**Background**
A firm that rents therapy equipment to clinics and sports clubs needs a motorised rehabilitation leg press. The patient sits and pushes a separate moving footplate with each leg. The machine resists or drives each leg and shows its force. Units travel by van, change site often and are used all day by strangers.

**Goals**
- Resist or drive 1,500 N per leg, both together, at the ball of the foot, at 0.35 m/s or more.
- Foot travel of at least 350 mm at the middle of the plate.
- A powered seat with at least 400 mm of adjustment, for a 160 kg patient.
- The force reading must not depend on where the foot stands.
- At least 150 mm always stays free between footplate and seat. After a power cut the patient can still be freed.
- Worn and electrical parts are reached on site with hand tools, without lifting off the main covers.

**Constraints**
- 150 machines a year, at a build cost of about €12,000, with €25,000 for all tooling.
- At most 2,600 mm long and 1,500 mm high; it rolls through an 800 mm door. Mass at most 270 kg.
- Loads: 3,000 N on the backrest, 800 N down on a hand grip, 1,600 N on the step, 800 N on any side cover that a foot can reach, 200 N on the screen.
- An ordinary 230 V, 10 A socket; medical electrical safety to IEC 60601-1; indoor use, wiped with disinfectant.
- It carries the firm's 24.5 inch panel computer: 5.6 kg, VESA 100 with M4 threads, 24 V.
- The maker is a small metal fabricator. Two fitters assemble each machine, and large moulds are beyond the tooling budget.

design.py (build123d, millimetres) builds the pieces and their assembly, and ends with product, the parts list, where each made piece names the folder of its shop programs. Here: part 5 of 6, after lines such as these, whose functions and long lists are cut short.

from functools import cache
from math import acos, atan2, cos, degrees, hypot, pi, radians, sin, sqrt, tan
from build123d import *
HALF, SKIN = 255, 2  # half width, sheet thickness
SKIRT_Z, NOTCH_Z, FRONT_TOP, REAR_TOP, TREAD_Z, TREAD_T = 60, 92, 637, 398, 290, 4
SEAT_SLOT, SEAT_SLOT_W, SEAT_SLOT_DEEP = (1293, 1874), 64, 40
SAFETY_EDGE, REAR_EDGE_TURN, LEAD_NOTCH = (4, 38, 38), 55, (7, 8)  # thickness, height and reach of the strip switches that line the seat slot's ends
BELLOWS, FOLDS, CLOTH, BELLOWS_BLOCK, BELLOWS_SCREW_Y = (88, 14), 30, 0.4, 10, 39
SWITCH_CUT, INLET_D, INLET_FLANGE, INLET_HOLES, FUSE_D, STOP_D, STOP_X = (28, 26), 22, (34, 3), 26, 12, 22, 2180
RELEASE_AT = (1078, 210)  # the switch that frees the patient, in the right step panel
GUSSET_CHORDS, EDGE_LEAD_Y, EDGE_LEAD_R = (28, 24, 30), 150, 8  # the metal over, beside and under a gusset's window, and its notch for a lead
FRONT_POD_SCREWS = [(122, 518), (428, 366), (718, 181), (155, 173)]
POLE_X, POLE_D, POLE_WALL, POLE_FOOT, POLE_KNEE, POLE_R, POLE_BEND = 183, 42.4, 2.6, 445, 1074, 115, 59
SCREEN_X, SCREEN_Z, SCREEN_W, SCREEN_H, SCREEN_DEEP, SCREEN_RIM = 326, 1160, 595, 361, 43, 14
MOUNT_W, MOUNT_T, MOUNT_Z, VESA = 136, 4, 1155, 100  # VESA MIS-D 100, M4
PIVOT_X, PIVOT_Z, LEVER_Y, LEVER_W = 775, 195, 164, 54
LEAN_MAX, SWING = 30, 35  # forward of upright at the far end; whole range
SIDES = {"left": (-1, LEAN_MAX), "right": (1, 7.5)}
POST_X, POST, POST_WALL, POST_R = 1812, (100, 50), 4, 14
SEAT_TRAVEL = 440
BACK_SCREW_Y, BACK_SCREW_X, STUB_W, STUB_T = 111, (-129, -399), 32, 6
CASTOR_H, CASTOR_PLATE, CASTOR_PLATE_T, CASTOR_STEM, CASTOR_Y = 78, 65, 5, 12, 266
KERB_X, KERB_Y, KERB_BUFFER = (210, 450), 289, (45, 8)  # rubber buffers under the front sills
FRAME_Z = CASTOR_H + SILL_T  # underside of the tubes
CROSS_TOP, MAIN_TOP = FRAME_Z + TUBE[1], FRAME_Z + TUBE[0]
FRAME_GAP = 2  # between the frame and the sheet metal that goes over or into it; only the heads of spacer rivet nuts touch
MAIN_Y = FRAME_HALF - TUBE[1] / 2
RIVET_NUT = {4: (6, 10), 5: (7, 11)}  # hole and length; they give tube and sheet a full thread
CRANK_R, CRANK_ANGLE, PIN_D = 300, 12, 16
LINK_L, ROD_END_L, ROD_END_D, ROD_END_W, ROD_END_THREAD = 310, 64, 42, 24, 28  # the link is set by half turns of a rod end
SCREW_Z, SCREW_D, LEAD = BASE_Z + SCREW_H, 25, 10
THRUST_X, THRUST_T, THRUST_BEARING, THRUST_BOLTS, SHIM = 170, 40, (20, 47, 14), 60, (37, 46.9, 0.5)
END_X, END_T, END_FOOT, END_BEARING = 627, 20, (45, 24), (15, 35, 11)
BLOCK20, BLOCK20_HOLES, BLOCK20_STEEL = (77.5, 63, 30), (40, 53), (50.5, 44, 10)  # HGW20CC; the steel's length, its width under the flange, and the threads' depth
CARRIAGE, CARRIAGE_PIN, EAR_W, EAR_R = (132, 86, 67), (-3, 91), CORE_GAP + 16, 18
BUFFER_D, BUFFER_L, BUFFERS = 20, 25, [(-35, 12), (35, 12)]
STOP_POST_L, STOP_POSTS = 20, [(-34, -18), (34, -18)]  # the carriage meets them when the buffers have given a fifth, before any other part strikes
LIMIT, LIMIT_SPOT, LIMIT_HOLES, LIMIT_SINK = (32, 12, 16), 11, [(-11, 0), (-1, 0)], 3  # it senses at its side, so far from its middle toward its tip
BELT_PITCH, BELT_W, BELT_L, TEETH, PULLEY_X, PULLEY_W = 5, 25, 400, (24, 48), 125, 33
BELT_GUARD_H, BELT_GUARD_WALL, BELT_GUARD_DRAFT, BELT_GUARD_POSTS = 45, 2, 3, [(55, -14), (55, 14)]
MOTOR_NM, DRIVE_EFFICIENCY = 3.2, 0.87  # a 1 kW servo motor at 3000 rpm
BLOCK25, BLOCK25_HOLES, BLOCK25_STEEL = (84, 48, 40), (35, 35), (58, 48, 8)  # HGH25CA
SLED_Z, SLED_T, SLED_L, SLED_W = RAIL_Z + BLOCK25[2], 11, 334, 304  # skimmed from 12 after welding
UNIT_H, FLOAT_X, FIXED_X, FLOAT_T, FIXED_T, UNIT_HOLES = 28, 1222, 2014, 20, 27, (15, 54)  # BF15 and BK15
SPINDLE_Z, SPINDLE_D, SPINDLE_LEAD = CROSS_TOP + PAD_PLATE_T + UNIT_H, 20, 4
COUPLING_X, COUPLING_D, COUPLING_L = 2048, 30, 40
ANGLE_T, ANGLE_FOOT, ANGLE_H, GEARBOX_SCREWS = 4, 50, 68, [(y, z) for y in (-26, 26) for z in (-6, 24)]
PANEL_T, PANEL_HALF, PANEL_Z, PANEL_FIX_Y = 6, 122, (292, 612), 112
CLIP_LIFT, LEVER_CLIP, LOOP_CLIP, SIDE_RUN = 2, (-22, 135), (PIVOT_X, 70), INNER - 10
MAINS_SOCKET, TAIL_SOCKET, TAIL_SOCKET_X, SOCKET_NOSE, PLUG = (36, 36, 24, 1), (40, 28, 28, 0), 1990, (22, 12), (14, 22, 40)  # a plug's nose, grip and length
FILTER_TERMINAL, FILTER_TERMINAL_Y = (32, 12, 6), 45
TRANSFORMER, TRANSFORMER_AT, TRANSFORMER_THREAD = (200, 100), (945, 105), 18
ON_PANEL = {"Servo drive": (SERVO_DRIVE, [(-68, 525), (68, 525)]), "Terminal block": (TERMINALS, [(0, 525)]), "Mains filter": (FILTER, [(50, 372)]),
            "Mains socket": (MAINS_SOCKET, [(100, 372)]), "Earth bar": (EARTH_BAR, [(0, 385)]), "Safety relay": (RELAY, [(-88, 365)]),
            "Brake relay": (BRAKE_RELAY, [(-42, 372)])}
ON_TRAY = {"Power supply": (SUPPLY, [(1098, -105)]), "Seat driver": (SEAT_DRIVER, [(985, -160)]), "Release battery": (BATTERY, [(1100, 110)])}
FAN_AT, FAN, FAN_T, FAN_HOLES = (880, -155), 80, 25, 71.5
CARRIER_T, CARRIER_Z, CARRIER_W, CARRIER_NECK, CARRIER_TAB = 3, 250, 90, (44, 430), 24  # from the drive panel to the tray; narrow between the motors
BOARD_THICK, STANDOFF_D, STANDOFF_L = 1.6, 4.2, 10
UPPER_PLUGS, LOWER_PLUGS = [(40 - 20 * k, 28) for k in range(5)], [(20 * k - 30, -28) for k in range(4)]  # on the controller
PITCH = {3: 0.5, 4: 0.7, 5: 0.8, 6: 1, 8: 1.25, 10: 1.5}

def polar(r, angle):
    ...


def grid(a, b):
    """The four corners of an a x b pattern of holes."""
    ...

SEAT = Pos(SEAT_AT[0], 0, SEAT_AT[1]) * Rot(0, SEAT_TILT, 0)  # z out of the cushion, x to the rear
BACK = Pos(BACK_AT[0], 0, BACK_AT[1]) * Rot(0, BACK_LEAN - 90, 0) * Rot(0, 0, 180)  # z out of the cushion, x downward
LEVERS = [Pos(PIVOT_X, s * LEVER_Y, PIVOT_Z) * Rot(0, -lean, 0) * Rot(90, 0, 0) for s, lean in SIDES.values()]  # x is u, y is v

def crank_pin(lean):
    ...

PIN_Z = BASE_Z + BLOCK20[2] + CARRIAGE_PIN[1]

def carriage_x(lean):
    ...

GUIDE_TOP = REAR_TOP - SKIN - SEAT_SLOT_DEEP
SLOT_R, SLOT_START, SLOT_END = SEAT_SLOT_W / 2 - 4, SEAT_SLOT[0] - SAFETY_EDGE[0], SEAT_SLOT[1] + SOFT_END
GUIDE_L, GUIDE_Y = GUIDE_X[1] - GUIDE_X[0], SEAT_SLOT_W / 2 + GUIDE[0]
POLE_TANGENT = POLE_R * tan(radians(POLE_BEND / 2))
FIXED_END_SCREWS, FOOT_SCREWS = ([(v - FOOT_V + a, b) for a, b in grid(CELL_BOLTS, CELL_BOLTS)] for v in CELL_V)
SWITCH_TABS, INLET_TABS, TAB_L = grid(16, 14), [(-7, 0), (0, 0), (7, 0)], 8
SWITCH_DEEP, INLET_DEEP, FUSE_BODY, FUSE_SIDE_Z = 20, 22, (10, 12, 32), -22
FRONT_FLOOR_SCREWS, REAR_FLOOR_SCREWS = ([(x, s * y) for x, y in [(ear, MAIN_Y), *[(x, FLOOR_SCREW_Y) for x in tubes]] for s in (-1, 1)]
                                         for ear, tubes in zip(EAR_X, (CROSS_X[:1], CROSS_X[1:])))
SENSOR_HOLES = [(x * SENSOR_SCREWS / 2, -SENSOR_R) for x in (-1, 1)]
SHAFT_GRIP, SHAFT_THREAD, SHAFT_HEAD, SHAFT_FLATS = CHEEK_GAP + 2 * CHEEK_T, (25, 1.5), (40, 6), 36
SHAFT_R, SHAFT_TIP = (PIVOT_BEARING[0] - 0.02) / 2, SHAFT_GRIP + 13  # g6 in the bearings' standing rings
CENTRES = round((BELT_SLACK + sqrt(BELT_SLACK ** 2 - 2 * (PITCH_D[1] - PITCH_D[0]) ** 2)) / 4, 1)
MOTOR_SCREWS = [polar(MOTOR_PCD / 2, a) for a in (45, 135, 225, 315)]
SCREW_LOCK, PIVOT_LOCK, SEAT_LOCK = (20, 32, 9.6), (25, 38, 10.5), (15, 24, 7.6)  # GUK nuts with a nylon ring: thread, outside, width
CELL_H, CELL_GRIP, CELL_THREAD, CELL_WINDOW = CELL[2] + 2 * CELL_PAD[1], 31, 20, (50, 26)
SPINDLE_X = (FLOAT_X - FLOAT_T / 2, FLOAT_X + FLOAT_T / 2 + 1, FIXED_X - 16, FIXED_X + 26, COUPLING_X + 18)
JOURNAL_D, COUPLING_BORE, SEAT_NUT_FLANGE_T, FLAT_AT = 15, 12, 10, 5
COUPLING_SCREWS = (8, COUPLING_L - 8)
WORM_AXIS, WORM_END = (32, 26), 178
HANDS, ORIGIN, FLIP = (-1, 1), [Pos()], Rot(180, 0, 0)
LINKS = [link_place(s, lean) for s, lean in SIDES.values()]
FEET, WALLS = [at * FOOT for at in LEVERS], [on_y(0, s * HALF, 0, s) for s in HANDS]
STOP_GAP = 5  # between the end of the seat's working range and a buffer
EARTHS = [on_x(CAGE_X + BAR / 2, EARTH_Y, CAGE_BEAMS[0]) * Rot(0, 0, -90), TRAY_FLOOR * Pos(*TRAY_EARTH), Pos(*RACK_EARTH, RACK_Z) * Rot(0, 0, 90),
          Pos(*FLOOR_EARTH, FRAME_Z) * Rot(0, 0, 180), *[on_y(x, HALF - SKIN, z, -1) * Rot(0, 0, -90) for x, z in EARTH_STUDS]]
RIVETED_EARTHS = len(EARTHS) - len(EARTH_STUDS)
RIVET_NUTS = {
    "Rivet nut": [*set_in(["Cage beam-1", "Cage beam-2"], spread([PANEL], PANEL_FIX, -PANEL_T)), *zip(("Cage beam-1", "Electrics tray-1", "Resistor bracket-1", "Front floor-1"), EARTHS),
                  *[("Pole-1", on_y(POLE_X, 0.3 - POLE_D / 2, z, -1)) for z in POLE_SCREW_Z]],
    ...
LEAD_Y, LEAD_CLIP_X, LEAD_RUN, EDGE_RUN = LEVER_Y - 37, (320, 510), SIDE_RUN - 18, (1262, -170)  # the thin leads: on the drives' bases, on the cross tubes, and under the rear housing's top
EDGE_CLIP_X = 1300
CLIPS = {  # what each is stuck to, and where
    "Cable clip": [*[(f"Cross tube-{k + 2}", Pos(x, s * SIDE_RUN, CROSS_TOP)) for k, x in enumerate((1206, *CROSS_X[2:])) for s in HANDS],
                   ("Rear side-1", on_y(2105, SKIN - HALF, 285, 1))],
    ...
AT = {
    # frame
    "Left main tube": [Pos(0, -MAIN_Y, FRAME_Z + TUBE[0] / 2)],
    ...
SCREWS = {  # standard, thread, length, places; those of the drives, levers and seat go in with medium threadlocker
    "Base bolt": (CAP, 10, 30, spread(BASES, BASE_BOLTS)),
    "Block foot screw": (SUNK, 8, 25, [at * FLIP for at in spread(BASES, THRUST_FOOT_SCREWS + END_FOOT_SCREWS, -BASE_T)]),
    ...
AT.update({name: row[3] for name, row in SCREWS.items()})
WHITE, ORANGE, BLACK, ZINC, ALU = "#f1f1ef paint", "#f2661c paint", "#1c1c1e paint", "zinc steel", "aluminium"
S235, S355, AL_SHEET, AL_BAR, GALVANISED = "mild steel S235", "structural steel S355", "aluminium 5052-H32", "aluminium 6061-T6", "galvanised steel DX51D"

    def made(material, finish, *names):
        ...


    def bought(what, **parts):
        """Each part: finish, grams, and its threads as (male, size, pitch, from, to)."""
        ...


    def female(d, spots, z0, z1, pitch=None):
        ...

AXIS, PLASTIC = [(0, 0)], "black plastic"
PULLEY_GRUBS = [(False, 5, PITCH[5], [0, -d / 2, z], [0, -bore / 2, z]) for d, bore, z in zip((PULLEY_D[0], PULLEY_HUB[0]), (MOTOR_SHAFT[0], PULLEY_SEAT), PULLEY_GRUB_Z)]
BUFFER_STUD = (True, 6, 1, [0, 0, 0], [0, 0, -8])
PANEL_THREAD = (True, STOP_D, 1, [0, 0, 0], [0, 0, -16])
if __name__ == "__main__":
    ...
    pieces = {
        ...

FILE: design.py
        **made(AL_SHEET, WHITE, "Front side", "Front band", "Hump side", "Hump band", "Rear side", "Rear band", "Slot lip", "Housing rib", "Slot rib", "Slope rib",
               "Deck gusset", "Step panel", "Right step panel", "Lever cover side", "Lever shield band", "Lever shin band", "Heel rim",
               "Front pod ledge", "Rear pod ledge", "Tail pod ledge", "Pod knee"),
        **made("aluminium 6063-T6", WHITE, "Bellows guide"),
        **made(AL_BAR, WHITE, "Pod post", "Hump foot", "Footplate", "Plate bracket"),
        **made(AL_SHEET, ORANGE, "Front insert", "Rear insert"),
        **made("ABS", "#f1f1ef plastic", "Left front pod", "Right front pod", "Left rear pod", "Right rear pod", "Seat tray"),
        **made("ABS", "#939384 plastic", "Back cover"),
        **made("PA12", ORANGE, "Collar"),
        **made("rubber EPDM", "#2a2a2a rubber", "Tread", "Grip"),
        **made("rubber EPDM", "#3c3c3c rubber", "Foot pad"),
        **made("stainless steel 303", "chrome", "Grip cap", "Grip ring"),
        **made("plywood", "#55514f paint", "Seat board", "Back board"),
        **made("foam", "#e6dcb4 foam", "Seat foam", "Back foam"),
        **made("foam", "#f1f1ef foam", "Slot pad"),
        **made("leather", "#55514f leather", "Seat vinyl", "Back vinyl"),
        **made(GALVANISED, ZINC, "Electrics tray", "Resistor bracket"),
        **made(AL_SHEET, ALU, "Front floor", "Rear floor", "Coupling guard", "Drive panel", "Resistor shroud", "Duct carrier"),
        **made("ABS", "black plastic", "Belt guard"),
        **made("FR4", "green", "Controller board", "Amplifier board"),
        **bought("levelling castor 250 kg, M12 stem", Castor_plate=(ZINC, 170, (True, CASTOR_STEM, 1.75, [0, 0, CASTOR_H], [0, 0, FRAME_Z])), Castor_body=("#d9d5c8 paint", 380),
                 Castor_wheel=(PLASTIC, 80), Castor_thumbwheel=("#b01820 plastic", 20), Castor_foot=("black rubber", 110)),
        **bought("linear guide HGW20CC, rail 400", Drive_rail=("steel", 880), Drive_guide_block=("steel", 400, *female(6, grid(*BLOCK20_HOLES), BLOCK20[2], BLOCK20[2] - BLOCK20_STEEL[2]))),
        **bought("linear guide HGH25, rail 820", Seat_rail=("steel", 2630), Seat_guide_block=("steel", 510, *female(6, grid(*BLOCK25_HOLES), BLOCK25[2], BLOCK25[2] - BLOCK25_STEEL[2]))),
        **bought("ball screw 25 x 10 with flanged nut and wipers, ends machined", Ball_screw=("steel", 1720, (True, 20, 1, [PULLEY_X + PULLEY_W, 0, 0], [THRUST_X, 0, 0])), Ball_nut=("steel", 560)),
        **bought("lead screw Tr20x4 with bronze flanged nut, ends machined", Seat_screw=("steel", 1650, (True, JOURNAL_D, 1, [2 * FIXED_X - SPINDLE_X[2], 0, 0], [SPINDLE_X[3], 0, 0])), Seat_nut=("bronze", 250)),
        **bought("angular-contact ball bearing 7204-2RS", Thrust_bearing_inner_ring=("steel", 35), Thrust_bearing_outer_ring=("steel", 75)),
        **bought("ball bearing 6202-2RS", End_bearing_inner_ring=("steel", 14), End_bearing_outer_ring=("steel", 31)),
        **bought("ball bearing 6206-2RS", Pivot_bearing_inner_ring=("steel", 65), Pivot_bearing_outer_ring=("steel", 135)),
        **bought("screw support bearing unit BF15", Floating_support=("blackened steel", 330), Floating_support_sleeve=("steel", 30)),
        **bought("screw support bearing unit BK15", Fixed_support=("blackened steel", 480), Fixed_support_sleeve=("steel", 50)),
        **bought("self-locking nut GUK M20x1", Ball_screw_lock_nut=(ZINC, 26, *female(SCREW_LOCK[0], AXIS, 0, SCREW_LOCK[2], 1))),
        **bought("self-locking nut GUK M25x1.5", Pivot_lock_nut=(ZINC, 38, *female(PIVOT_LOCK[0], AXIS, 0, PIVOT_LOCK[2], SHAFT_THREAD[1]))),
        **bought("self-locking nut GUK M15x1", Seat_screw_lock_nut=(ZINC, 12, *female(SEAT_LOCK[0], AXIS, 0, SEAT_LOCK[2], 1))),
        **bought("shim ring DIN 988 37 x 47 x 0.5", Thrust_shim=("steel", 3)),
        **bought("AC servo motor 230 V 1 kW, 3.2 N m, 80 flange, 24 V brake, absolute encoder", Servo_motor=(BLACK, 3880, *female(6, MOTOR_SCREWS, 0, 12)), Servo_rotor=("steel", 220)),
        **bought("DC motor 24 V 100 W with worm gear 10:1 and Hall encoder", Gearmotor=("#6b6f73 paint", 1840, *female(5, GEARBOX_SCREWS, 0, 12)), Gearmotor_shaft=("steel", 60)),
        **bought("toothed pulley HTD 24-5M-25, bore 19", Motor_pulley=(ALU, 65, PULLEY_GRUBS[0])),
        **bought("toothed pulley HTD 48-5M-25 with hub, bore 17", Screw_pulley=(ALU, 350, PULLEY_GRUBS[1])),
        **bought("toothed belt HTD 400-5M-25", Belt=("black rubber", 38)),
        **bought("parallel key DIN 6885 5x5x22", Pulley_key=("steel", 4)),
        **bought("jaw coupling 30 x 40, bores 12", Coupling=(ALU, 60, *[(False, 5, PITCH[5], [0, COUPLING_D / 2, z], [0, COUPLING_BORE / 2, z]) for z in COUPLING_SCREWS])),
        **bought("rod end bearing 16, female M16, with spacer bushes", Rod_end=("steel", 170, (False, PIN_D, 2, [ROD_END_L, 0, 0], [ROD_END_L - ROD_END_THREAD, 0, 0])), Rod_end_ball=("steel", 55)),
        **bought("polyurethane buffer 20 x 25, M6 stud", Lever_buffer=("#d8a020 rubber", 14, BUFFER_STUD)),
        **bought("steel hexagon spacer M8 x 20, male and female", Stop_post=(ZINC, 22, (True, 8, PITCH[8], [0, 0, 0], [0, 0, -10]), *female(8, AXIS, STOP_POST_L, STOP_POST_L - 10))),
        **bought("polyurethane stop buffer 20 x 25, M6 stud", Seat_buffer=("#d8a020 rubber", 14, BUFFER_STUD)),
        **bought("inductive proximity sensor 24 V, range 4 mm, PNP, normally closed", Lever_limit_switch=("#e0b020 plastic", 25)),
        **bought("inductive proximity sensor 24 V, range 4 mm, PNP, NC", Seat_limit_switch=("#e0b020 plastic", 25)),
        **bought("inductive proximity sensor 24 V, range 10 mm on all metals, PNP, NC", Lever_zone_switch=("#e0b020 plastic", 40)),
        **bought("inductive proximity sensor 24 V, range 4 mm on steel, PNP, NC", Seat_zone_switch=("#e0b020 plastic", 25)),
        **bought("magnetic encoder ring, bore 76", Magnet_ring=("#303030 plastic", 45)),
        **bought("magnetic angle sensor head 5 V, absolute", Angle_sensor=(PLASTIC, 18, *female(3, [(x, 0) for x, _ in SENSOR_HOLES], 0, 10))),
        **bought("single-point load cell 750 kg, for platforms to 450 x 450, 350 ohm, 2 mV/V", Load_cell=(ALU, 550, *female(8, FOOT_SCREWS, CELL_H, CELL_H - CELL_THREAD))),
        **bought("servo drive 230 V 1 kW with power-factor correction, 5 A, 15 A peak, CANopen, safe torque off, limit inputs, brake output", Servo_drive=("#33373c plastic", 1400)),
        **bought("braking resistor 50 ohm 400 W, aluminium case, with thermostat", Braking_resistor=(ALU, 800)),
        **bought("terminal block 230 V 20 A, 5 ways", Terminal_block=("grey plastic", 90)),
        **bought("brass earth bar, 7 ways", Earth_bar=("brass", 95)),
        **bought("locking panel socket 250 V 16 A, two poles and earth, keyed", Mains_socket=(PLASTIC, 30)),
        **bought("locking cable plug 250 V 16 A, two poles and earth, keyed", Mains_plug=(PLASTIC, 25)),
        **bought("surface socket 24 V, four poles, keyed", Tail_socket=(PLASTIC, 25)),
        **bought("cable plug 24 V, four poles, keyed", Tail_plug=(PLASTIC, 18)),
        **bought("self-adhesive slotted wiring duct 40 x 25, with lid", Wiring_duct=("grey plastic", 90)),
        **bought("NiMH battery 24 V 2 Ah with charger, 10 A fuse, and diodes to its three outputs", Release_battery=(PLASTIC, 680)),
        **bought("self-adhesive pressure-sensitive strip 38 x 4, 110 long, 24 V, four wires", Safety_edge=("#e8e8e6 rubber", 25)),
        **bought("self-adhesive pressure-sensitive strip 38 x 4, 65 long, 24 V, four wires", Rear_safety_edge=("#e8e8e6 rubber", 15)),
        **bought("flat bellows way cover 88 x 14, 45 shut and 520 open, with stiffeners and self-adhesive ends", Front_bellows=("black fabric", 120)),
        **bought("flat bellows way cover 88 x 14, 45 shut and 540 open, with stiffeners and self-adhesive ends", Rear_bellows=("black fabric", 120)),
        **bought("medical mains filter 250 V 10 A", Mains_filter=("steel", 300), Filter_terminal=("grey plastic", 10)),
        **bought("configurable safety relay 24 V, eight inputs, six outputs, contacts 8 A", Safety_relay=("#e8c410 plastic", 280)),
        **bought("relay module 24 V, four change-over contacts 5 A, with free-wheel diodes and two feed diodes", Brake_relay=("#2f7a45 plastic", 90)),
        **bought("medical isolation transformer 230 V 2 kVA, toroidal, with inrush limiter and thermal fuse",
                 Isolation_transformer=(PLASTIC, 14000, *female(8, AXIS, 0, TRANSFORMER_THREAD))),
        **bought("medical power supply 230 V to 24 V 300 W", Power_supply=(ALU, 750)),
        **bought("DC motor driver 24 V 10 A, 20 A peak, CANopen, inputs for encoder, limits, two safety edges and battery", Seat_driver=("#2a4f8a plastic", 160)),
        **bought("fan 24 V 2 W, 80 x 25", Fan=(PLASTIC, 50), Fan_rotor=(PLASTIC, 30)),
        **bought("ring terminal M5, 1.5 mm2", Earth_lug=("#d8c820 plastic", 2)),
        **bought("serrated lock washer DIN 6798 A 5.3", Earth_washer=(ZINC, 0.3)),
        **bought("rocker switch 250 V 16 A, two poles, snap-in", Mains_switch=(PLASTIC, 16)),
        **bought("round locking mains inlet 250 V 16 A, two poles and earth, square flange", Mains_inlet=(PLASTIC, 25)),
        **bought("insulating boot for a rocker switch", Switch_boot=("black rubber", 6)),
        **bought("insulating boot for a round inlet", Inlet_boot=("black rubber", 5)),
        **bought("insulating boot for a fuse holder", Fuse_boot=("black rubber", 2)),
        **bought("fuse holder 5 x 20 with fuse 250 V T10 A", Fuse_holder=(PLASTIC, 7, (True, FUSE_D, 1, [0, 0, 0], [0, 0, -12]))),
        **bought("panel nut M12x1", Fuse_holder_nut=(PLASTIC, 1, *female(FUSE_D, AXIS, 0, 4, 1))),
        **bought("emergency stop switch 22 mm, two NC contacts 24 V 3 A", Stop_switch=("#c4c6cc plastic", 45, PANEL_THREAD), Stop_button=("#c01820 plastic", 12)),
        **bought("selector switch 22 mm 24 V 10 A, three positions, two contacts each way, sprung to the middle", Release_switch=("#c4c6cc plastic", 45, PANEL_THREAD), Release_knob=(PLASTIC, 6)),
        **bought("ring nut M22x1", Release_switch_nut=(ZINC, 8, *female(STOP_D, AXIS, 0, 4, 1))),
        **bought("panel nut M22x1", Stop_switch_nut=(ZINC, 8, *female(STOP_D, AXIS, 0, 4, 1))),
        **bought("panel computer 24.5 inch 24 V 45 W, CAN, VESA 100", Screen=("#dcdcdc plastic", 4600, *female(4, [(x, y + MOUNT_Z - SCREEN_Z) for x, y in grid(VESA, VESA)], 0, 10)),
                 Screen_glass=("#0c0c0e plastic", 1000)),
        **bought("blind rivet nut M5, flush head", Rivet_nut=(ZINC, 1.5, *female(5, AXIS, 0, -RIVET_NUT[5][1]))),
        **bought("blind rivet nut M4, flush head", Small_rivet_nut=(ZINC, 1, *female(4, AXIS, 0, -RIVET_NUT[4][1]))),
        **bought("thick washer DIN 7349 8.4 x 21 x 4", Cage_washer=(ZINC, 9)),
        **bought("thick washer DIN 7349 4.3 x 12 x 1.6", Floor_washer=(ZINC, 1.2)),
        **bought("blind rivet nut M5, spacer head 2", Spacer_rivet_nut=(ZINC, 3, *female(5, AXIS, FRAME_GAP, -RIVET_NUT[5][1]))),
        **bought("blind rivet nut M4, spacer head 2", Small_spacer_rivet_nut=(ZINC, 2.5, *female(4, AXIS, FRAME_GAP, -RIVET_NUT[4][1]))),
        **bought("silicone cable grommet for a 14 hole", Shroud_grommet=("black rubber", 1)),
        **bought("self-adhesive tie mount 16 x 16, with a 1.8 tie", Lead_clip=(PLASTIC, 1)),
        **bought("cable grommet for a 14 hole", Lever_grommet=("black rubber", 1)),
        **bought("self-adhesive tie mount 16 x 16, with a 2.5 tie", Lever_cable_clip=(PLASTIC, 1)),
        **bought("self-adhesive tie mount 16 x 16, with a 3.6 tie", Edge_clip=(PLASTIC, 1)),
        **bought("self-adhesive tie mount 16 x 16, with a 4.8 tie", Cable_clip=(PLASTIC, 1)),
        **bought("cable grommet for a 26 hole", Screen_plate_bush=("black rubber", 3)),
        **bought("ribbed tube cap 42.4 with cable grommet", Pole_bush=("black rubber", 14)),
        **bought("hexagon spacer M4 x 45, male and female", Guard_post=(ZINC, 14, (True, 4, PITCH[4], [0, 0, 0], [0, 0, -6]), *female(4, AXIS, BELT_GUARD_H, BELT_GUARD_H - 10))),
        **bought("T-nut M8 for wood", T_nut=(ZINC, 6, *female(8, AXIS, 1.5, -10))),
        "Base dowel": {"bought": "ISO2338 8x24"}, "Support dowel": {"bought": "ISO2338 8x24"}, "Earth nut": {"bought": "ISO7040 M5"},
        "Link lock nut": {"bought": "ISO4035 M16"}, "Post dowel": {"bought": "ISO2338 8x24"}, "Inlet nut": {"bought": "ISO10511 M3"},
        "Kerb buffer": {"bought": "FOOT {}x{}".format(*KERB_BUFFER)},
        "Lever pin clip": {"bought": "DIN6799 12"}, "Carriage pin clip": {"bought": "DIN6799 12"},
        "Amplifier standoff": {"bought": "STANDOFF M3x10"}, "Controller standoff": {"bought": "STANDOFF M3x10"},
        **{name: {"bought": f"{standard} M{d}x{length}", "finish": "blackened steel"} for name, (standard, d, length, _) in SCREWS.items()},
    }
    pieces["Pivot shaft"]["threads"] = [{"male": True, "d": SHAFT_THREAD[0], "pitch": SHAFT_THREAD[1], "from": [0, 0, SHAFT_GRIP - 2], "to": [0, 0, SHAFT_TIP]}]
    pieces["Belt"]["material"] = pieces["Screen plate bush"]["material"] = pieces["Pole bush"]["material"] = pieces["Lever grommet"]["material"] = "rubber CR"
    pieces["Lever buffer"]["material"] = pieces["Seat buffer"]["material"] = "TPU"
    pieces["Shroud grommet"]["material"] = "silicone"
    pieces["Front bellows"]["material"] = pieces["Rear bellows"]["material"] = "fabric"
    pieces["Switch boot"]["material"] = pieces["Inlet boot"]["material"] = pieces["Fuse boot"]["material"] = "TPE"

    def every(*names):
        return [f"{name}-{n + 1}" for name in names for n in range(len(AT[name]))]

    def half(k, *names):
        """The copies of the left (0) or right (1) side."""
        return [c for name in names for c in every(name)[k * len(AT[name]) // 2:(k + 1) * len(AT[name]) // 2]]

    def join(kind, these, those):
        return [[a, b, kind] for a in these for b in those]

    def paired(kind, these, those):
        return [[a, b, kind] for a, b in zip(these, those)]

    def way(place, x, y, z):
        return [round(v, 6) for v in (place * Pos(x, y, z)).position - place.position]

    def put(names, direction, travel):
        return [{"put": names, "from": list(direction), "travel": travel}]

    def axially(names, travel, sign=1):
        """Copies that come in along their own z: a step for each direction."""
        ways = {}
        for c in names:
            name, n = c.rsplit("-", 1)
            ways.setdefault(tuple(way(AT[name][int(n) - 1], 0, 0, sign)), []).append(c)
        return [{"put": group, "from": list(direction), "travel": travel} for direction, group in ways.items()]

    def screwed(names):
        return axially(names, SCREWS[names[0].rsplit("-", 1)[0]][2] + 12)

    def riveted(*hosts):
        """Sets the rivet nuts of those copies."""
        return axially([c for c, host in NUT_HOSTS.items() if host in hosts], 20)

    def clipped(*hosts):
        """Sticks the cable clips onto those copies."""
        return axially([c for c, host in CLIP_HOSTS.items() if host in hosts], 20)

    def group(name, first, *steps):
        return [{"group": name, "steps": [{"put": first}, *[step for more in steps for step in more]]}]

    UP, DOWN, FRONT, REAR, LEFT, RIGHT = (0, 0, 1), (0, 0, -1), (-1, 0, 0), (1, 0, 0), (0, -1, 0), (0, 1, 0)
    mains, cross, posts = every("Left main tube", "Right main tube"), every("Cross tube"), every("Pod post")
    NUT_HOSTS, CLIP_HOSTS = ({f"{name}-{n + 1}": host for name, rows in table.items() for n, (host, _) in enumerate(rows)} for table in (RIVET_NUTS, CLIPS))
    earths, washers, lugs, fans, fan_screws = every("Earth screw"), every("Earth washer"), every("Earth lug"), list(zip(every("Fan"), every("Fan rotor"))), every("Fan screw")
    floor_screws, floor_washers, front_fixings = every("Floor screw"), every("Floor washer"), len(FRONT_FLOOR_SCREWS)
    ribs, ledges, knees, covers = every("Housing rib"), every("Front pod ledge", "Rear pod ledge", "Tail pod ledge"), every("Pod knee"), every("Front bellows", "Rear bellows")
    ledge_sides = every("Front side", "Rear side", "Rear side")

    def earthed(a, b):
        """Washer, lug and screw on those earth studs."""
        return [*axially(washers[a:b], 10), *axially(lugs[a:b], 10), *screwed(earths[a:b])]

    bodies, joints, loops, couples, stops, drives = {"frame": ["Left main tube-1"]}, [], [], [], [], []
    joins = [  # MIG on the steel, TIG on the aluminium
        *join("weld", cross + every("Drive bearer"), mains), *join("weld", every("Pivot cheek"), cross[:1]), *join("weld", every("Rail bearer"), cross[1:]),
        *paired("weld", every("Front screw pad", "Rear screw pad"), cross[1::2]), *paired("weld", every("Stop lug"), [*cross[1::2], cross[1]]),
        *paired("weld", every("Cage pad"), mains), *paired("glue", every("Kerb buffer"), [c for c in every("Front sill") for _ in KERB_X]),
        *join("weld", every("Step beam"), every("Step plate")), *join("weld", every("Cage beam"), every("Cage upright", "Pole socket")), *paired("weld", every("Cage foot"), every("Cage upright")),
        *join("weld", every("Post cheek"), every("Seat carriage")), *join("weld", every("Post foot", "Seat arm"), every("Seat post")), *paired("weld", every("Seat arm"), every("Back support")),
        *join("press", every("Post dowel"), every("Seat carriage")), *join("press", every("Support dowel"), every("Rear screw pad")),
        *paired("weld", every("Back stub"), 2 * every("Back support") + 2 * every("Back support")[::-1]), *join("weld", every("Back support"), every("Handle")),
        *join("glue", every("Grip ring", "Grip", "Grip cap"), every("Handle")),
        *join("glue", every("Seat foam", "Seat vinyl"), every("Seat board")), *join("glue", every("Back foam", "Back vinyl"), every("Back board")),
        *join("press", half(0, "T nut"), every("Seat board")), *join("press", half(1, "T nut"), every("Back board")),
        *join("weld", every("Front side", "Slot rib", "Slope rib"), every("Front band")), *join("weld", every("Hump side"), every("Hump band")), *paired("weld", every("Hump foot"), every("Hump side")),
        *join("glue", every("Slot pad", "Safety edge"), every("Slot lip")), *join("glue", every("Rear safety edge"), every("Slot pad")),
        *paired("glue", 2 * covers, every("Bellows block", "Front tongue", "Rear tongue")),
        *paired("weld", every("Bellows guide"), every("Slot lip")), *paired("glue", CLIP_HOSTS, CLIP_HOSTS.values()), *join("glue", every("Wiring duct"), every("Duct carrier")),
        *join("weld", every("Rear side", "Slot lip", "Deck gusset") + ribs[1:], every("Rear band")), *join("weld", ribs[:1], every("Front band")),
        *paired("weld", ledges, ledge_sides), *[[knee, c[n // 2], "weld"] for n, knee in enumerate(knees) for c in (ledges, ledge_sides)],
        *paired("press", every("Switch boot", "Inlet boot", "Fuse boot"), every("Mains switch", "Mains inlet", "Fuse holder")),
        *paired("weld", posts, [c for c in every("Front side", "Rear side") for _ in FRONT_POD_SCREWS]),
        *join("snap", every("Mains switch"), every("Front band")), *join("press", every("Controller standoff"), every("Electrics tray")),
        *paired("press", every("Mains plug", "Tail plug"), every("Mains socket", "Tail socket")), *join("press", every("Shroud grommet"), every("Resistor shroud")),
        *join("glue", every("Screen glass"), every("Screen")),
        *paired("crimp", NUT_HOSTS, NUT_HOSTS.values()),
        *paired("press", every("Screen plate bush", "Pole bush"), every("Screen plate", "Pole")),
        *join("glue", every("Tread"), every("Step plate")), *join("weld", every("Screen plate"), every("Pole")), *join("rests", every("Collar"), every("Front band")),
    ]
    order = [
        {"put": mains[:1]}, *put(cross + every("Drive bearer"), RIGHT, 60), *put(mains[1:], RIGHT, 60), *put(every("Front sill", "Rear sill"), DOWN, 40),
        *put(every("Pivot cheek", "Rail bearer", "Front screw pad", "Rear screw pad", "Stop lug", "Step upright", "Side upright", "Cage pad"), UP, 120), *put(every("Step rail"), UP, 60),
        *riveted(*mains, *cross, *every("Step upright", "Side upright")), *put(every("Support dowel", "Tail socket"), UP, 30), *screwed(every("Tail socket screw")), *clipped(*cross, *mains),
        *put(every("Kerb buffer"), DOWN, 20), *put(every("Lever zone switch"), UP, 30), *screwed(every("Zone sensor screw")),
        *group("resistor shroud", every("Resistor shroud"), riveted("Resistor shroud-1"), put(every("Shroud grommet"), UP, 15), put([*fans[1], *fans[2]], UP, 30), screwed(fan_screws[4:])),
        *group("resistors", every("Resistor bracket"), riveted("Resistor bracket-1"), put(every("Braking resistor"), UP, 25), screwed(every("Resistor screw")), earthed(2, 3)),
        *group("front floor", every("Front floor"), riveted("Front floor-1"), earthed(3, 4), put(["@resistors"], UP, 25), put(["@resistor shroud"], UP, 60), screwed(every("Shroud screw"))),
        *put(["@front floor"], DOWN, 90), *axially(floor_washers[:front_fixings], 10), *screwed(floor_screws[:front_fixings]),
        *put(every("Castor plate", "Castor body", "Castor wheel", "Castor thumbwheel", "Castor foot"), DOWN, 30),
        # seat drive
        *put(every("Seat rail"), UP, 60), *screwed(every("Seat rail screw")), *put(every("Seat guide block"), REAR, 420),
        *group("seat screw", every("Seat screw", "Seat nut"), put(every("Nut hanger"), REAR, 300), screwed(every("Seat nut screw")),
               put(every("Floating support", "Floating support sleeve"), FRONT, 40), put(every("Fixed support", "Fixed support sleeve"), REAR, 90),
               put(every("Seat screw lock nut"), REAR, 50), put(every("Coupling"), REAR, 40)),
        *put(["@seat screw"], UP, 100), *screwed(every("Support screw")),
        *group("seat motor", every("Gearmotor", "Gearmotor shaft"), put(every("Gearmotor bracket"), FRONT, 60), screwed(every("Gearmotor screw"))),
        *put(["@seat motor"], REAR, 80), *screwed(every("Bracket screw")), *screwed(every("Coupling set screw")),
        *put(every("Coupling guard"), UP, 90), *screwed(every("Coupling guard screw")),
        *axially(every("Seat buffer", "Seat limit switch", "Seat zone switch"), 100), *axially(every("Seat switch screw"), 100),
        *group("seat carriage", every("Seat carriage"), put(every("Post cheek", "Post dowel"), UP, 40)), *put(["@seat carriage"], UP, 150),
        *screwed(every("Seat guide screw")), *screwed(every("Hanger screw")), *put(every("Base dowel"), UP, 30),
    ]

    for k, (hand, (s, lean)) in enumerate(SIDES.items()):
        def mine(*names):
            return half(k, *names)

        def one(name, n=0):
            return mine(name)[n]

        lever, link, nut, spindle, rotor = (f"{hand} {part}" for part in ("lever", "link", "nut", "ball screw", "rotor"))
        y, inboard, outboard = s * LEVER_Y, (0, -s, 0), (0, s, 0)
        bodies[lever] = mine("Lever hub", "Lever cheek", "Lever front web", "Lever rear web", "Lever head", "Cover post", "Pivot bearing outer ring", "Magnet ring", "Load cell",
                             "Load cell screw", "Amplifier standoff", "Amplifier board", "Amplifier screw", "Lever cover side", "Lever shield band", "Lever shin band",
                             "Lever cover screw", "Plate bracket", "Footplate", "Heel rim", "Footplate screw", "Foot pad", "Lever pin", "Lever pin clip",
                             "Lever grommet") + [one("Rod end ball"), one("Lever cable clip")]
        bodies[link] = mine("Link rod", "Rod end", "Link lock nut")
        bodies[nut] = mine("Nut carriage", "Drive guide block", "Ball nut", "Ball nut screw", "Carriage screw", "Carriage pin", "Carriage pin clip") + [one("Rod end ball", 1)]
        bodies[spindle] = mine("Ball screw", "Thrust bearing inner ring", "End bearing inner ring", "Ball screw lock nut", "Pulley key", "Screw pulley", "Screw pulley set screw")
        bodies[rotor] = mine("Servo rotor", "Motor pulley", "Motor pulley set screw")
        here, (pin_x, pin_z) = carriage_x(lean), crank_pin(lean)
        stroke = [round(x - here, 2) for x in (THRUST_X + THRUST_T + BUFFER_L + CARRIAGE[0] / 2, END_X - BUFFER_L - CARRIAGE[0] / 2)]
        joints += [
            {"name": lever, "type": "hinge", "on": "frame", "moves": lever, "at": [PIVOT_X, y, PIVOT_Z], "axis": RIGHT, "range": [lean - LEAN_MAX, lean - LEAN_MAX + SWING]},
            {"name": link, "type": "hinge", "on": lever, "moves": link, "at": [pin_x, y, pin_z], "axis": RIGHT},
            {"name": nut, "type": "slide", "on": "frame", "moves": nut, "at": [here, y, SCREW_Z], "axis": REAR, "range": stroke},
            {"name": spindle, "type": "hinge", "on": "frame", "moves": spindle, "at": [THRUST_X, y, SCREW_Z], "axis": REAR},
            {"name": rotor, "type": "hinge", "on": "frame", "moves": rotor, "at": [THRUST_X, y - s * CENTRES, SCREW_Z], "axis": REAR},
        ]
        loops += [{"between": [link, nut], "at": [here + CARRIAGE_PIN[0], y, PIN_Z], "axis": RIGHT}]
        stops += [{"joint": nut, "at": at, "between": [one("Nut carriage"), buffer]} for at, buffer in zip(stroke, mine("Lever buffer")[::len(BUFFERS)])]
        couples += [{"follows": spindle, "drive": nut, "ratio": -360 / LEAD, "between": [one("Ball screw"), one("Ball nut")], "unit": True},
                    {"follows": rotor, "drive": spindle, "between": [one("Motor pulley"), one("Screw pulley")], "belt": one("Belt")}]
        # The least ratio over the swing, about 420:1, gives the rating; 1500 N at the ball of the foot asks 1050 N m. The drive limits the peak to twice the rating.
        ratio = min(carriage_x(a - 1) - carriage_x(a) for a in range(LEAN_MAX - SWING + 1, LEAN_MAX + 1)) * 360 / LEAD * TEETH[1] / TEETH[0]
        rated = round(MOTOR_NM * ratio * DRIVE_EFFICIENCY, -1)
        drives += [{"joint": lever, "by": mine("Servo motor", "Servo rotor"), "rated": rated, "peak": 2 * rated, "speed": 33, "brake": True}]
        joins += [
            *join("weld", mine("Front sill", "Rear sill", "Step upright", "Side upright") + [one("Pivot cheek")], [mains[k]]), *join("weld", mine("Step upright"), mine("Step rail")),
            *paired("press", mine("Base dowel"), every("Drive bearer")),
            *join("weld", mine("Lever hub", "Lever front web", "Lever rear web", "Lever head", "Cover post"), mine("Lever cheek")),
            *join("press", mine("Pivot bearing outer ring"), mine("Lever hub")), *join("glue", mine("Magnet ring"), mine("Lever hub")),
            *join("press", mine("End bearing inner ring"), mine("Ball screw")), *join("press", mine("Amplifier standoff"), mine("Lever front web")),
            *join("weld", mine("Lever shield band", "Lever shin band"), mine("Lever cover side")),
            *join("weld", mine("Heel rim"), mine("Footplate")), *join("glue", mine("Foot pad"), mine("Footplate")),
            *join("weld", mine("Lever rear web"), mine("Lever head")), *paired("press", mine("Lever grommet"), mine("Lever front web", "Lever rear web")),
            *join("weld", mine("Deck gusset"), mine("Rear side", "Slot lip", "Bellows guide")), *join("weld", mine("Slope rib"), every("Slot rib")),
        ]
        thrust = [[one("Thrust bearing inner ring", n), one("Thrust bearing outer ring", n)] for n in (0, 1)]
        pivot = [[one("Pivot bearing inner ring", n), one("Pivot bearing outer ring", n)] for n in (0, 1)]
        order += [
            *group(f"{hand} thrust block", mine("Thrust block"), put(mine("Thrust shim"), FRONT, 40), put(thrust[0], FRONT, 40), put(thrust[1], FRONT, 30)),
            *group(f"{hand} screw set", mine("Ball screw", "Ball nut"), put(mine("Nut carriage"), REAR, 380), screwed(mine("Ball nut screw")),
                   put(mine("End bearing inner ring", "End bearing outer ring"), REAR, 30), put(mine("End block"), REAR, 30),
                   put([f"@{hand} thrust block"], FRONT, 100), put(mine("Ball screw lock nut"), FRONT, 60)),
            *group(f"{hand} drive", mine("Drive base"), put(mine("Drive rail", "Lever limit switch"), UP, 30), screwed(mine("Drive rail screw")), screwed(mine("Lever switch screw")),
                   clipped(one("Drive base")), put(mine("Drive guide block"), REAR, 440), put([f"@{hand} screw set"], UP, 120), screwed(mine("Block foot screw")), screwed(mine("Carriage screw")),
                   put(mine("Motor plate"), FRONT, 60), screwed(mine("Motor plate screw")), put(mine("Servo motor", "Servo rotor"), REAR, 60), screwed(mine("Motor screw")),
                   put(mine("Pulley key"), UP, 15), put(mine("Motor pulley"), FRONT, 45), screwed(mine("Motor pulley set screw")),
                   # The belt is hung slack on the flanged pulley; the plain one then slides into it and onto its key, and the motor is drawn back to tension it.
                   [{"put": mine("Belt"), "in_place": "wound"}], put(mine("Screw pulley"), FRONT, 50), screwed(mine("Screw pulley set screw")),
                   put(mine("Guard post"), FRONT, 55), put(mine("Belt guard"), FRONT, 55), screwed(mine("Belt guard screw"))),
            *put([f"@{hand} drive"], UP, 180), *axially(mine("Base bolt"), 140), *axially(mine("Lever buffer", "Stop post"), 11),
            *put(mine("Angle sensor"), FRONT, 40), *screwed(mine("Angle sensor screw")),
            *group(f"{hand} link", mine("Link rod"), axially(mine("Link lock nut"), 40, -1),
                   *[put([one("Rod end", n), one("Rod end ball", n)], way(LINKS[k], 2 * n - 1, 0, 0), 35) for n in (0, 1)]),
            *put([f"@{hand} link"], UP, 80), *put(mine("Carriage pin"), RIGHT, 50), *put(mine("Carriage pin clip"), UP, 30),
            *group(f"{hand} lever core", mine("Lever hub"), put(mine("Lever cheek"), way(LEVERS[k], 0, 1, 0), 40), put(mine("Cover post"), LEFT, 60),
                   axially(mine("Lever front web", "Lever rear web"), 30), axially(mine("Lever head"), 30), axially(mine("Amplifier standoff"), 14),
                   put(pivot[0], RIGHT, 30), put(mine("Bearing spacer"), LEFT, 70), put(pivot[1], LEFT, 30), put(mine("Magnet ring"), inboard, 20),
                   axially(mine("Load cell", "Amplifier board", "Lever grommet"), 30), clipped(*mine("Lever cheek")), screwed(mine("Load cell screw")), screwed(mine("Amplifier screw"))),
            *put([f"@{hand} lever core"], UP, 300), *put(mine("Side spacer"), FRONT, 70), *put(mine("Pivot shaft"), outboard, 120), *put(mine("Pivot lock nut"), inboard, 20),
            *put(mine("Lever pin"), RIGHT, 50), *put(mine("Lever pin clip"), way(LEVERS[k], -1, 0, 0), 30),
            *group(f"{hand} lever cover", [one("Lever cover side")], put(mine("Lever shield band", "Lever shin band"), LEFT, 20), put([one("Lever cover side", 1)], LEFT, 20)),
            *put([f"@{hand} lever cover"], way(LEVERS[k], *polar(1, 90 - LEAN_MAX), 0), 660), *screwed(mine("Lever cover screw")),
        ]

    bodies["seat"] = every("Seat carriage", "Post cheek", "Seat guide block", "Seat guide screw", "Nut hanger", "Hanger screw", "Seat nut", "Seat nut screw", "Post dowel", "Seat post", "Post foot",
                           "Post bolt", "Seat arm", "Back support", "Back stub", "Handle", "Grip ring", "Grip", "Grip cap", "Seat board", "Seat foam", "Seat vinyl",
                           "Seat tray", "Back board", "Back foam", "Back vinyl", "Back cover", "T nut", "Tray bush", "Cover bush", "Cushion screw",
                           "Front tongue", "Rear tongue", "Bellows tie screw")
    bodies["seat screw"] = every("Seat screw", "Floating support sleeve", "Fixed support sleeve", "Seat screw lock nut", "Coupling", "Coupling set screw", "Gearmotor shaft")
    seat_stroke = [-SEAT_TRAVEL - STOP_GAP, STOP_GAP]  # from buffer to buffer
    joints += [{"name": "seat", "type": "slide", "on": "frame", "moves": "seat", "at": [POST_X, 0, SLED_Z], "axis": REAR, "range": seat_stroke},
               {"name": "seat screw", "type": "hinge", "on": "frame", "moves": "seat screw", "at": [FIXED_X, 0, SPINDLE_Z], "axis": REAR}]
    stops += [{"joint": "seat", "at": at, "between": ["Seat carriage-1", buffer]} for at, buffer in zip(seat_stroke, every("Seat buffer"))]
    couples += [{"follows": "seat screw", "drive": "seat", "ratio": -360 / SPINDLE_LEAD, "between": ["Seat screw-1", "Seat nut-1"], "unit": True}]
    # The gearmotor gives 2.2 N m at 300 rpm. The screw, of 36% efficiency, locks itself; it asks 1.8 N m for 1000 N, and the driver's 7 A limit gives the peak.
    drives += [{"joint": "seat", "by": every("Gearmotor", "Gearmotor shaft"), "rated": 1000, "peak": 1500, "speed": 20}]
    joins += join("press", every("Floating support sleeve"), every("Seat screw"))

    def pod_supports(*names):
        """The knees, each from its own side, and then those ledges over them."""
        sides = [[c for name in names for c in half(k, name)] for k in (0, 1)]
        return [step for these, s in zip(sides, HANDS)
                for step in put([knee for n, knee in enumerate(knees) if ledges[n // 2] in these], (0, s, 0), 20) + put(these, (0, s, 1), 40)]

    def cushion(name, k, place):
        out = way(place, 0, 0, 1)
        return group(f"{name} cushion", every(f"{name} board"), put(half(k, "T nut"), out, 20), put(every(f"{name} foam"), out, 30), put(every(f"{name} vinyl"), out, 90))

    order += [
        # cage and electrics
        *group("cage", half(0, "Cage upright"), put(every("Cage beam"), RIGHT, 30), put(half(1, "Cage upright"), RIGHT, 30), put(every("Cage foot"), DOWN, 20),
               put(every("Pole socket"), FRONT, 80), riveted(*every("Cage upright", "Cage beam")), clipped(*every("Cage upright"))),
        *put(["@cage"], UP, 500), *axially(every("Cage washer"), 10), *screwed(every("Cage bolt")),
        *group("tray", every("Electrics tray"), riveted("Electrics tray-1"), put(every("Controller standoff"), DOWN, 14), put([*fans[0]], UP, 30), screwed(fan_screws[:4])),
        *put(["@tray"], DOWN, 80), *axially(every("Tray screw"), 100),
        *group("drive panel", every("Drive panel"), put(every(*ON_PANEL, "Filter terminal"), REAR, 30), screwed(every("Panel unit screw"))), *put(["@drive panel"], REAR, 60),
        *screwed(every("Drive panel screw")), *earthed(0, 2),
        *put(every("Duct carrier"), (1, 0, 1), 60), *screwed(every("Carrier screw")), *put(every("Wiring duct"), UP, 40),
        {"put": every("Isolation transformer"), "path": [[0, 0, 10], [50, 0, 0], [0, 0, 200]]}, *screwed(every("Transformer screw")),
        *put(every(*ON_TRAY, "Controller board"), UP, 200), *screwed(every("Tray unit screw")), *screwed(every("Controller screw")),
        # housings: each is wired on the bench, and plugged in through a side window
        *group("front housing", every("Front band"), put(ribs[:1], UP, 40), put(every("Slot rib"), DOWN, 40), put(every("Slope rib"), DOWN, 40),
               put(half(0, "Front side"), LEFT, 20), put(half(1, "Front side"), RIGHT, 20), axially(half(0, "Pod post"), 20), pod_supports("Front pod ledge"),
               axially(every("Mains switch", "Mains inlet", "Fuse holder"), 45), screwed(every("Inlet screw")), axially(every("Fuse holder nut", "Inlet nut"), 40),
               axially(every("Switch boot", "Inlet boot", "Fuse boot"), 35, -1), screwed(earths[RIVETED_EARTHS:]),
               [{"put": pair, "path": [[0, -60, 0], [60, 0, 0], [0, 0, -420]]} for pair in (washers[RIVETED_EARTHS:], lugs[RIVETED_EARTHS:], every("Earth nut"))]),
        *put(["@front housing"], UP, 900), {"put": every("Mains plug"), "path": [[-60, 0, 0], [0, 200, 0]]},
        *group("rear housing", every("Rear band"), put(every("Slot lip") + ribs[2:], DOWN, 20), put(ribs[1:2], UP, 40), put(every("Deck gusset"), DOWN, 50), put(every("Bellows guide"), DOWN, 30),
               put(half(0, "Rear side"), LEFT, 20), put(half(1, "Rear side"), RIGHT, 20), axially(half(1, "Pod post"), 20), pod_supports("Rear pod ledge", "Tail pod ledge"),
               axially(every("Stop switch", "Stop button"), 60), axially(every("Stop switch nut"), 55), put(every("Slot pad", "Safety edge"), UP, 45), put(every("Rear safety edge"), FRONT, 30),
               clipped("Rear side-1", "Rear band-1"),
               [{"put": [block], "path": [[travel, 0, 0], [0, 0, -300]]} for block, travel in zip(every("Bellows block"), (GUIDE_L + 5, BELLOWS_BLOCK + 5))],
               axially(every("Bellows screw"), 290)),
        *put(["@rear housing"], UP, 400), *axially(every("Tail plug"), 25), *axially(every("Housing screw"), 110),
        # step: plate, tread and hump go in as one, and lift out again to open the electrics from above
        *group("hump", every("Hump band"), put(half(0, "Hump side"), LEFT, 20), put(half(1, "Hump side"), RIGHT, 20), put(every("Hump foot"), DOWN, 20)),
        *group("step", every("Step plate"), put(every("Step beam"), DOWN, 20), put(["@hump"], UP, 30), screwed(every("Hump screw")), put(every("Tread"), REAR, 200)),
        {"put": ["@step"], "path": [[0, 0, 170], [200, 0, 0], [0, 0, 400]]}, *axially(every("Step screw"), 50),
        *group("release panel", every("Right step panel"), axially(every("Release switch", "Release knob"), 60), axially(every("Release switch nut"), 55)),
        *put(every("Step panel"), LEFT, 20), *put(["@release panel"], RIGHT, 60), *screwed(every("Step panel screw")),
        # seat: down through the slot, onto the dowels, and bolted from below
        *cushion("Seat", 0, SEAT), *cushion("Back", 1, BACK),
        *group("seat", every("Seat post"), put(every("Post foot"), DOWN, 30), axially(every("Seat arm"), 20), put(half(0, "Back support"), LEFT, 30), put(half(1, "Back support"), RIGHT, 30),
               axially(every("Back stub"), 20), put(every("Handle"), (-1, 0, 1), 60),
               axially(every("Grip ring"), 200), axially(every("Grip"), 180), axially(every("Grip cap"), 30),
               [{"put": every("Seat tray"), "path": [way(SEAT, 0, 0, -STUB_T - 2), way(SEAT, -400, 0, 0)]}],
               put(["@Seat cushion"], way(SEAT, -1, 0, 1), 80), put(["@Back cushion"], way(BACK, -1, 0, 1), 80), axially(every("Back cover"), 50),
               axially(every("Tray bush", "Cover bush"), 40), axially(every("Cushion screw"), 55)),
        {"put": ["@seat"], "path": [[-60, 0, 0], [0, 0, 260]]}, *axially(every("Post bolt"), 110),
        {"put": every("Front tongue", "Rear tongue"), "path": [[0, 0, 70], [0, -400, 0]]}, {"put": every("Bellows tie screw"), "path": [[-125, 0, 0], [0, 0, 60], [0, -400, 0]]},
        # Each bellows is twisted in through the slot and into the guides, fold by fold, while the seat is run out of its way.
        {"put": covers, "in_place": "threaded"},
        {"put": every("Rear floor"), "path": [[0, 0, -33], [1200, 0, 0]]}, *axially(floor_washers[front_fixings:], 10), *screwed(floor_screws[front_fixings:]),
        # footplates, screen and pods
        *[step for k, hand in enumerate(SIDES) for step in (
            *axially(half(k, "Plate bracket"), 30), *group(f"{hand} footplate", half(k, "Footplate"), put(half(k, "Heel rim"), way(FEET[k], -1, 0, 0), 40)),
            *put([f"@{hand} footplate"], way(FEET[k], 0, 0, 1), 40), *screwed(half(k, "Footplate screw")), *axially(half(k, "Foot pad"), 50))],
        *put(every("Collar"), UP, 40), *group("pole", every("Pole"), put(every("Screen plate"), REAR, 20), riveted("Pole-1"), axially(every("Screen plate bush", "Pole bush"), 20)),
        *put(["@pole"], UP, 280), *screwed(every("Pole screw")),
        *put(every("Screen", "Screen glass"), REAR, 30), *screwed(every("Screen screw")),
        *axially(every("Left front pod", "Right front pod", "Left rear pod", "Right rear pod"), 110),
        *put(half(0, "Front insert", "Rear insert"), LEFT, 20), *put(half(1, "Front insert", "Rear insert"), RIGHT, 20), *screwed(every("Insert screw")),
    ]

    def cable(d, finish, corners, on=()):
        """Straight runs with bends of 3.2 diameters; the first corners ride on the bodies named in `on`."""
        at, owners = [Vector(c) for c in corners], [*on, *["frame"] * (len(corners) - len(on))]
        ways = [(b - a).normalized() for a, b in zip(at, at[1:])]
        points = [(owners[0], at[0], ways[0])]
        for body, p, a, b in zip(owners[1:], at[1:], ways, ways[1:]):
            cut = 3.2 * d * tan(radians(a.get_angle(b)) / 2)
            points += [(body, p - a * cut, a), (body, p + b * cut, b)]
        points += [(owners[-1], at[-1], ways[-1])]
        return {"d": d, "finish": finish, "through": [[body, [round(v, 1) for v in p], [round(v, 3) for v in a]] for body, p, a in points]}

    def route(start, end, *moves):
        """Corners from moves such as ("x", 420) or ("yz", 0, 275); an axis without a number goes to the end's value."""
        corners = [list(start)]
        for move in moves:
            axes, *values = (move,) if isinstance(move, str) else move
            corners.append(corners[-1][:])
            for n, axis in enumerate("xyz".index(a) for a in axes):
                corners[-1][axis] = values[n] if values else tuple(end)[axis]
        return corners

    def lay(d, finish, start, end, *moves):
        return cable(d, finish, route(start, end, *moves))

    def point(name, n, x, y, z):
        return (AT[name][n] * Pos(x, y, z)).position

    def port(name, x, y, n=0):
        return point(name, n, x, y, {**ON_PANEL, **ON_TRAY}[name][0][2])

    def plug(spot):
        return point("Controller board", 0, *spot, BOARD_THICK + 7)

    def ducted(d, finish, start, end, lane, *moves):
        """From the drive panel down to its (x, y, z) lane, through the duct, and on."""
        return lay(d, finish, start, end, ("x", lane[0]), ("yz", *lane[1:]), *moves)

    def tied(d, on):
        return on + CLIP_LIFT + d / 2

    # Rails
    #   230 V, 9 A, fuse T10 A: inlet, fuse in the live core, two-pole switch, plug and socket, filter, isolation transformer (2 kVA), terminal block.
    #   earth: from the inlet to a stud of its own on the front housing; from a second stud, through the plug, to the earth bar, which bonds the filter, the cage,
    #     the tray, the resistors' bracket, the front floor and the terminal block; three-core cables take it on to the drives and the supply.
    #   230 V isolated: both servo drives (3 x 1.5) and the 24 V supply. Both legs at 1500 N and 33 deg/s take 1.63 kW; each drive, with power-factor correction,
    #     is set to draw 0.92 kW at most, so its peak torque is had at half speed; with 0.12 kW for 24 V (the seat only moves while the levers rest) that is 1.96 kW.
    #   24 V, 12.5 A from the supply: controller and screen 2.3 A, safety relay with the drives' logic and brakes 2 A, seat driver 7 A at most, fans 0.3 A, battery's charger 0.2 A.
    #   24 V, 2 Ah from the battery, only while the release switch is held: one way it pulls in the brake relay and, through it, lifts both brakes (1 A);
    #     the other way it feeds the seat driver with its safety edges, and runs the seat back (7 A).
    #     The brake relay's coil is fed through the seat's zone switch, and the release switch's second contact closes its return. Two diodes feed that zone switch,
    #     from the safety relay or from the battery. So while the seat is more than 360 forward, the brakes hold until it has been run back.
    #   5 V, 1 A and 3.3 V from the controller: angle sensors, amplifiers and load cells.
    # Loads
    #   lever motors (5 A, limited to 10 A): own servo drive, cable 4 x 1.5; their encoders: own servo drive, shielded pairs.
    #   brakes (0.5 A): brake relay, 2 x 0.5. At rest its contacts lay each pair on its drive's brake output; pulled in, they lay both pairs on the battery, whatever the drives do.
    #   braking resistors: own servo drive, 2 x 1 + 2 x 0.5; the thermostat trips the drive. A push of 1500 N at 33 deg/s returns 474 W, a mean of 237 W, to a 400 W resistor under its own fan.
    #   seat motor (5.5 A, limited to 7 A) and its Hall encoder: seat driver, 2 x 1.5 + 4 x 0.25.
    #   stop button: both channels of the safety relay, which drops the drives' safe-torque-off inputs, the brakes and the seat driver's 24 V.
    #   limit switches (3 cores) and both safety edges (4 cores): straight to the inputs of their own drive, which also keeps the patient's torque limit and range without the controller.
    #     An edge stops the seat and bars that direction.
    #   zone switches (3 cores): safety relay. While the seat is more than 360 forward, it opens a servo drive's rear limit input at a lean of 5; while a lever is behind
    #     that lean, it opens the seat driver's front limit input at 360. So 190 or more is left between a heel rim and the seat, and either can always move away.
    #   controller: J1 24 V; J2 CAN to the seat driver; J3 the relay's enable, which its watchdog drops, and feedback; J4 CAN to the servo drives; J5 screen, through the pole;
    #     J6 and J7 the levers' amplifiers (1000 readings a second); J8 and J9 angle sensors.  Fans: the supply, and the relay's 24 V terminals.
    BLACK_PVC, GREY, SERVO, LIVE, NEUTRAL, PE = "black rubber", "#8a8d90 rubber", "#e87a1e rubber", "#6b3f1d rubber", "#2456b0 rubber", "#9cb82a rubber"
    inlet, (live_out, live_in, neutral_out, neutral_in) = ([point(name, 0, *tab, -deep) for tab in tabs]
                                                           for name, tabs, deep in (("Mains inlet", INLET_TABS, INLET_DEEP + TAB_L), ("Mains switch", SWITCH_TABS, SWITCH_DEEP + TAB_L)))
    cage_earth, tray_earth, rack_earth, floor_earth, inlet_earth, housing_earth = (point("Earth lug", n, 17, 0, 3) for n in range(len(EARTHS)))
    plug_live, plug_neutral, plug_earth = (point("Mains plug", 0, *polar(2.5, a), PLUG[2]) for a in (150, 30, 270))
    stop, seat_motor, seat_zone = point("Stop switch", 0, 0, 0, -48), point("Gearmotor", 0, WORM_END, *WORM_AXIS), point("Seat zone switch", 0, -LIMIT[0] / 2, 0, LIMIT[2] / 2)
    edge, rear_edge = (Vector(x, 0, GUIDE_TOP + SEAT_SLOT_DEEP / 2) for x in (SLOT_START, SEAT_SLOT[1] + SAFETY_EDGE[0]))
    UNDER_DECK = REAR_TOP - SKIN - tied(5, 0)
    primary, secondary = (point("Isolation transformer", 0, x, y, TRANSFORMER[1]) for x, y in ((-30, -71), (0, -81)))
    seat_limits, stop_clip = [point("Seat limit switch", n, -LIMIT[0] / 2, 0, LIMIT[2] / 2) for n in (0, 1)], point("Cable clip", -1, 0, 0, tied(7, 0))
    power, seat_can, enable, servo_can, screen = map(plug, UPPER_PLUGS)
    LOW, HIGH = CARRIER_Z + 6, CARRIER_Z + 14  # the two layers in a duct
    pole_arc = POLE_R * tan(radians(POLE_BEND / 4))
    knee = [(POLE_X + dx, 0, POLE_KNEE + dz) for dz, dx in (polar(pole_arc - POLE_TANGENT, 0), polar(POLE_TANGENT - pole_arc, POLE_BEND))]
    cables = [
        # in the front housing
        lay(3, LIVE, inlet[0], point("Fuse holder", 0, 0, 0, -FUSE_BODY[2]), ("x", 100), "yz", "x"),
        lay(3, LIVE, point("Fuse holder", 0, -FUSE_BODY[0] / 2, 0, FUSE_SIDE_Z), live_in, ("y", 196), ("xz", 88, live_in.Z), "y", "x"),
        lay(3, NEUTRAL, inlet[2], neutral_in, ("x", 95), "yz", "x"),
        lay(3, PE, inlet[1], inlet_earth, ("x", 110), ("z", 400), "xy", "z"),
        lay(3, PE, housing_earth, plug_earth, "z", "y", "x"),
        lay(3, LIVE, live_out, plug_live, ("x", 145), "yz", "x"),
        lay(3, NEUTRAL, neutral_out, plug_neutral, ("x", 155), "yz", "x"),
        # on the drive panel
        lay(3, LIVE, port("Mains socket", 6, -8), port("Mains filter", 12, -FILTER_TERMINAL_Y), ("x", 300), "yz", "x"),
        lay(3, NEUTRAL, port("Mains socket", -6, -8), port("Mains filter", 0, -FILTER_TERMINAL_Y), ("x", 300), "yz", "x"),
        lay(3, PE, port("Mains socket", 0, 13), port("Earth bar", 0, 0), ("x", 305), "yz", "x"),
        lay(3, PE, port("Earth bar", 0, -14), port("Mains filter", -12, -FILTER_TERMINAL_Y), ("x", 300), "yz", "x"),
        lay(3, PE, port("Earth bar", 0, 42), port("Terminal block", 0, 0), ("x", 298), "z", "x"),
        lay(3, PE, cage_earth, port("Earth bar", 0, 14), "z", ("y", PANEL_HALF + 4), ("x", 305), "y", "x"),
        lay(3, PE, rack_earth, port("Earth bar", 0, -42), ("y", 0), ("z", 200), ("x", 440), ("xy", 395, 32), "z", ("x", 325), "y", "x"),
        lay(3, PE, floor_earth, port("Earth bar", 0, 28), ("x", 672), ("z", 210), ("x", 440), ("xy", 386, 26), "z", ("x", 325), "y", "x"),
        lay(5, GREY, port("Servo drive", 13, 56), port("Servo drive", 13, 56, 1), ("x", 440), "y", "x"),
        lay(3, GREY, port("Safety relay", 15, -42), port("Brake relay", -6, -32), ("x", 362), "yz", "x"),  # the seat's zone switch to the brake relay's coil
        lay(3, BLACK_PVC, port("Safety relay", -5, 14), point("Fan", 1, FAN / 2, -25, FAN_T / 2), ("x", 470), "yz", "x"),
        lay(3, BLACK_PVC, point("Fan", 1, FAN / 2, 25, FAN_T / 2), point("Fan", 2, FAN / 2, -25, FAN_T / 2), ("x", 460), "y", "x"),
        # the mains duct
        ducted(8, BLACK_PVC, port("Mains filter", -10, FILTER_TERMINAL_Y), primary, (420, primary.Y, LOW), "x", "z"),
        ducted(8, BLACK_PVC, port("Terminal block", 10, -30), secondary, (420, secondary.Y, LOW), "x", "z"),
        ducted(7, BLACK_PVC, port("Terminal block", 8, -15), port("Power supply", 0, 68), (436, 14, LOW), ("x", 850), ("xyz", 920, -5, 220), ("x", 1010), ("xy", 1060, -37), "x", "z"),
        ducted(3, PE, port("Earth bar", 2, -28), tray_earth, (448, tray_earth.Y, LOW), "x", "z"),
        # the low-voltage duct
        ducted(7, GREY, port("Safety relay", -5, -42), point("Tail socket", 0, TAIL_SOCKET[0] / 2, 0, 18), (425, -36, LOW), ("x", 835), ("xyz", 885, -120, 232), ("x", 1040),
               ("xy", 1110, -SIDE_RUN), ("x", 1170), ("z", tied(7, CROSS_TOP)), ("x", 2100), "z", ("x", 2065), ("xy", 2035, -MAIN_Y), "x"),
        ducted(6, BLACK_PVC, port("Safety relay", 5, -42), port("Seat driver", -35, 8), (434, -27, LOW), ("x", 843), ("xyz", 900, -125, 205), ("xy", 950, -152), "z"),
        ducted(6, BLACK_PVC, port("Safety relay", 5, 14), port("Power supply", -18, -68), (442, -18, LOW), ("x", 851), ("xyz", 905, -105, 218), ("x", 1025), "xy", "z"),
        ducted(5, GREY, port("Safety relay", -5, -14), enable, (448, -35, HIGH), "x", ("yz", enable.Y, 170), "z"),
        ducted(5, GREY, port("Servo drive", 18, 33), servo_can, (448, -8, HIGH), "x", ("yz", servo_can.Y, 170), "z"),
        ducted(5, BLACK_PVC, port("Brake relay", 6, -32), port("Release battery", -20, -54), (448, -22, HIGH), ("x", 900), ("xz", 950, 236), "x", "y", "z"),
        ducted(3, GREY, port("Safety relay", 15, -14), seat_zone, (456, -28, HIGH + 6), ("x", 870), ("xyz", 930, -140, 245), ("x", 1130), ("xy", 1180, seat_zone.Y), "x", "z"),
        cable(7, BLACK_PVC, [*route(screen, knee[0], ("z", 170), ("yz", -9, LOW), ("x", 430), ("xyz", 385, -31, 275), ("x", 215), ("xyz", POLE_X, 0, 330), "z"),
                             knee[1], (SCREEN_X - 8, 0, MOUNT_Z - 2), (SCREEN_X + 15, 0, MOUNT_Z - 2)]),
        # on the tray
        lay(5, BLACK_PVC, power, port("Power supply", -3, -68), ("z", 155), "x", "y", "z"),
        lay(5, GREY, seat_can, port("Seat driver", -35, 22), ("z", 175), "y", "z"),
        lay(3, BLACK_PVC, port("Power supply", -32, -68), point("Fan", 0, FAN / 2, -25, FAN_T / 2), ("z", 148), ("x", 930), "yz", "x"),
        lay(5, BLACK_PVC, port("Power supply", 26, -68), port("Release battery", 24, -54), ("z", 165), "y", "z"),
        lay(6, BLACK_PVC, port("Release battery", 8, -54), port("Seat driver", 35, -4), ("z", 178), "y", "x", "z"),
        lay(7, BLACK_PVC, point("Release switch", 0, 0, 0, -48), port("Release battery", RELEASE_AT[0] - 1100, 54), "y", "z"),
        # to the tail: the long runs are tied to the cross tubes
        lay(7, BLACK_PVC, port("Seat driver", 35, 20), seat_motor, ("z", 190), ("xy", 1055, -100), ("y", SIDE_RUN), ("x", 1145), ("z", tied(7, CROSS_TOP)), ("x", 2085), "z", "x", "y"),
        lay(3, GREY, seat_limits[0], port("Seat driver", 35, 11), ("z", 242), ("x", 1120), ("z", 205), "y", "x", "z"),
        lay(3, GREY, seat_limits[1], port("Seat driver", 35, 5), ("z", 242), ("x", 2045), ("y", LEAD_RUN), ("z", tied(3, CROSS_TOP)), ("x", 1165), ("z", 205), ("x", 1128), "y", "x", "z"),
        lay(5, BLACK_PVC, edge, port("Seat driver", 35, -24), ("x", EDGE_RUN[0]), ("y", -50), ("xyz", EDGE_CLIP_X, -95, UNDER_DECK), ("y", EDGE_RUN[1]),
            ("z", 242), ("xy", 1250, -184), "x", "z"),
        lay(5, BLACK_PVC, rear_edge, port("Seat driver", 35, -17), ("x", SLOT_END + 22), ("y", -50), ("yz", -100, UNDER_DECK), ("y", -EDGE_LEAD_Y), ("x", 1335),
            ("z", 239), ("x", 1160), ("xy", 1110, -177), "x", "z"),
        lay(7, GREY, stop, point("Tail plug", 0, 0, 0, PLUG[2]), ("xz", stop.X - 10, stop.Z - 25), ("y", -205), ("xyz", 2130, stop_clip.Y, stop_clip.Z), ("x", 2060), ("xy", 2030, -MAIN_Y), "x", "z"),
    ]
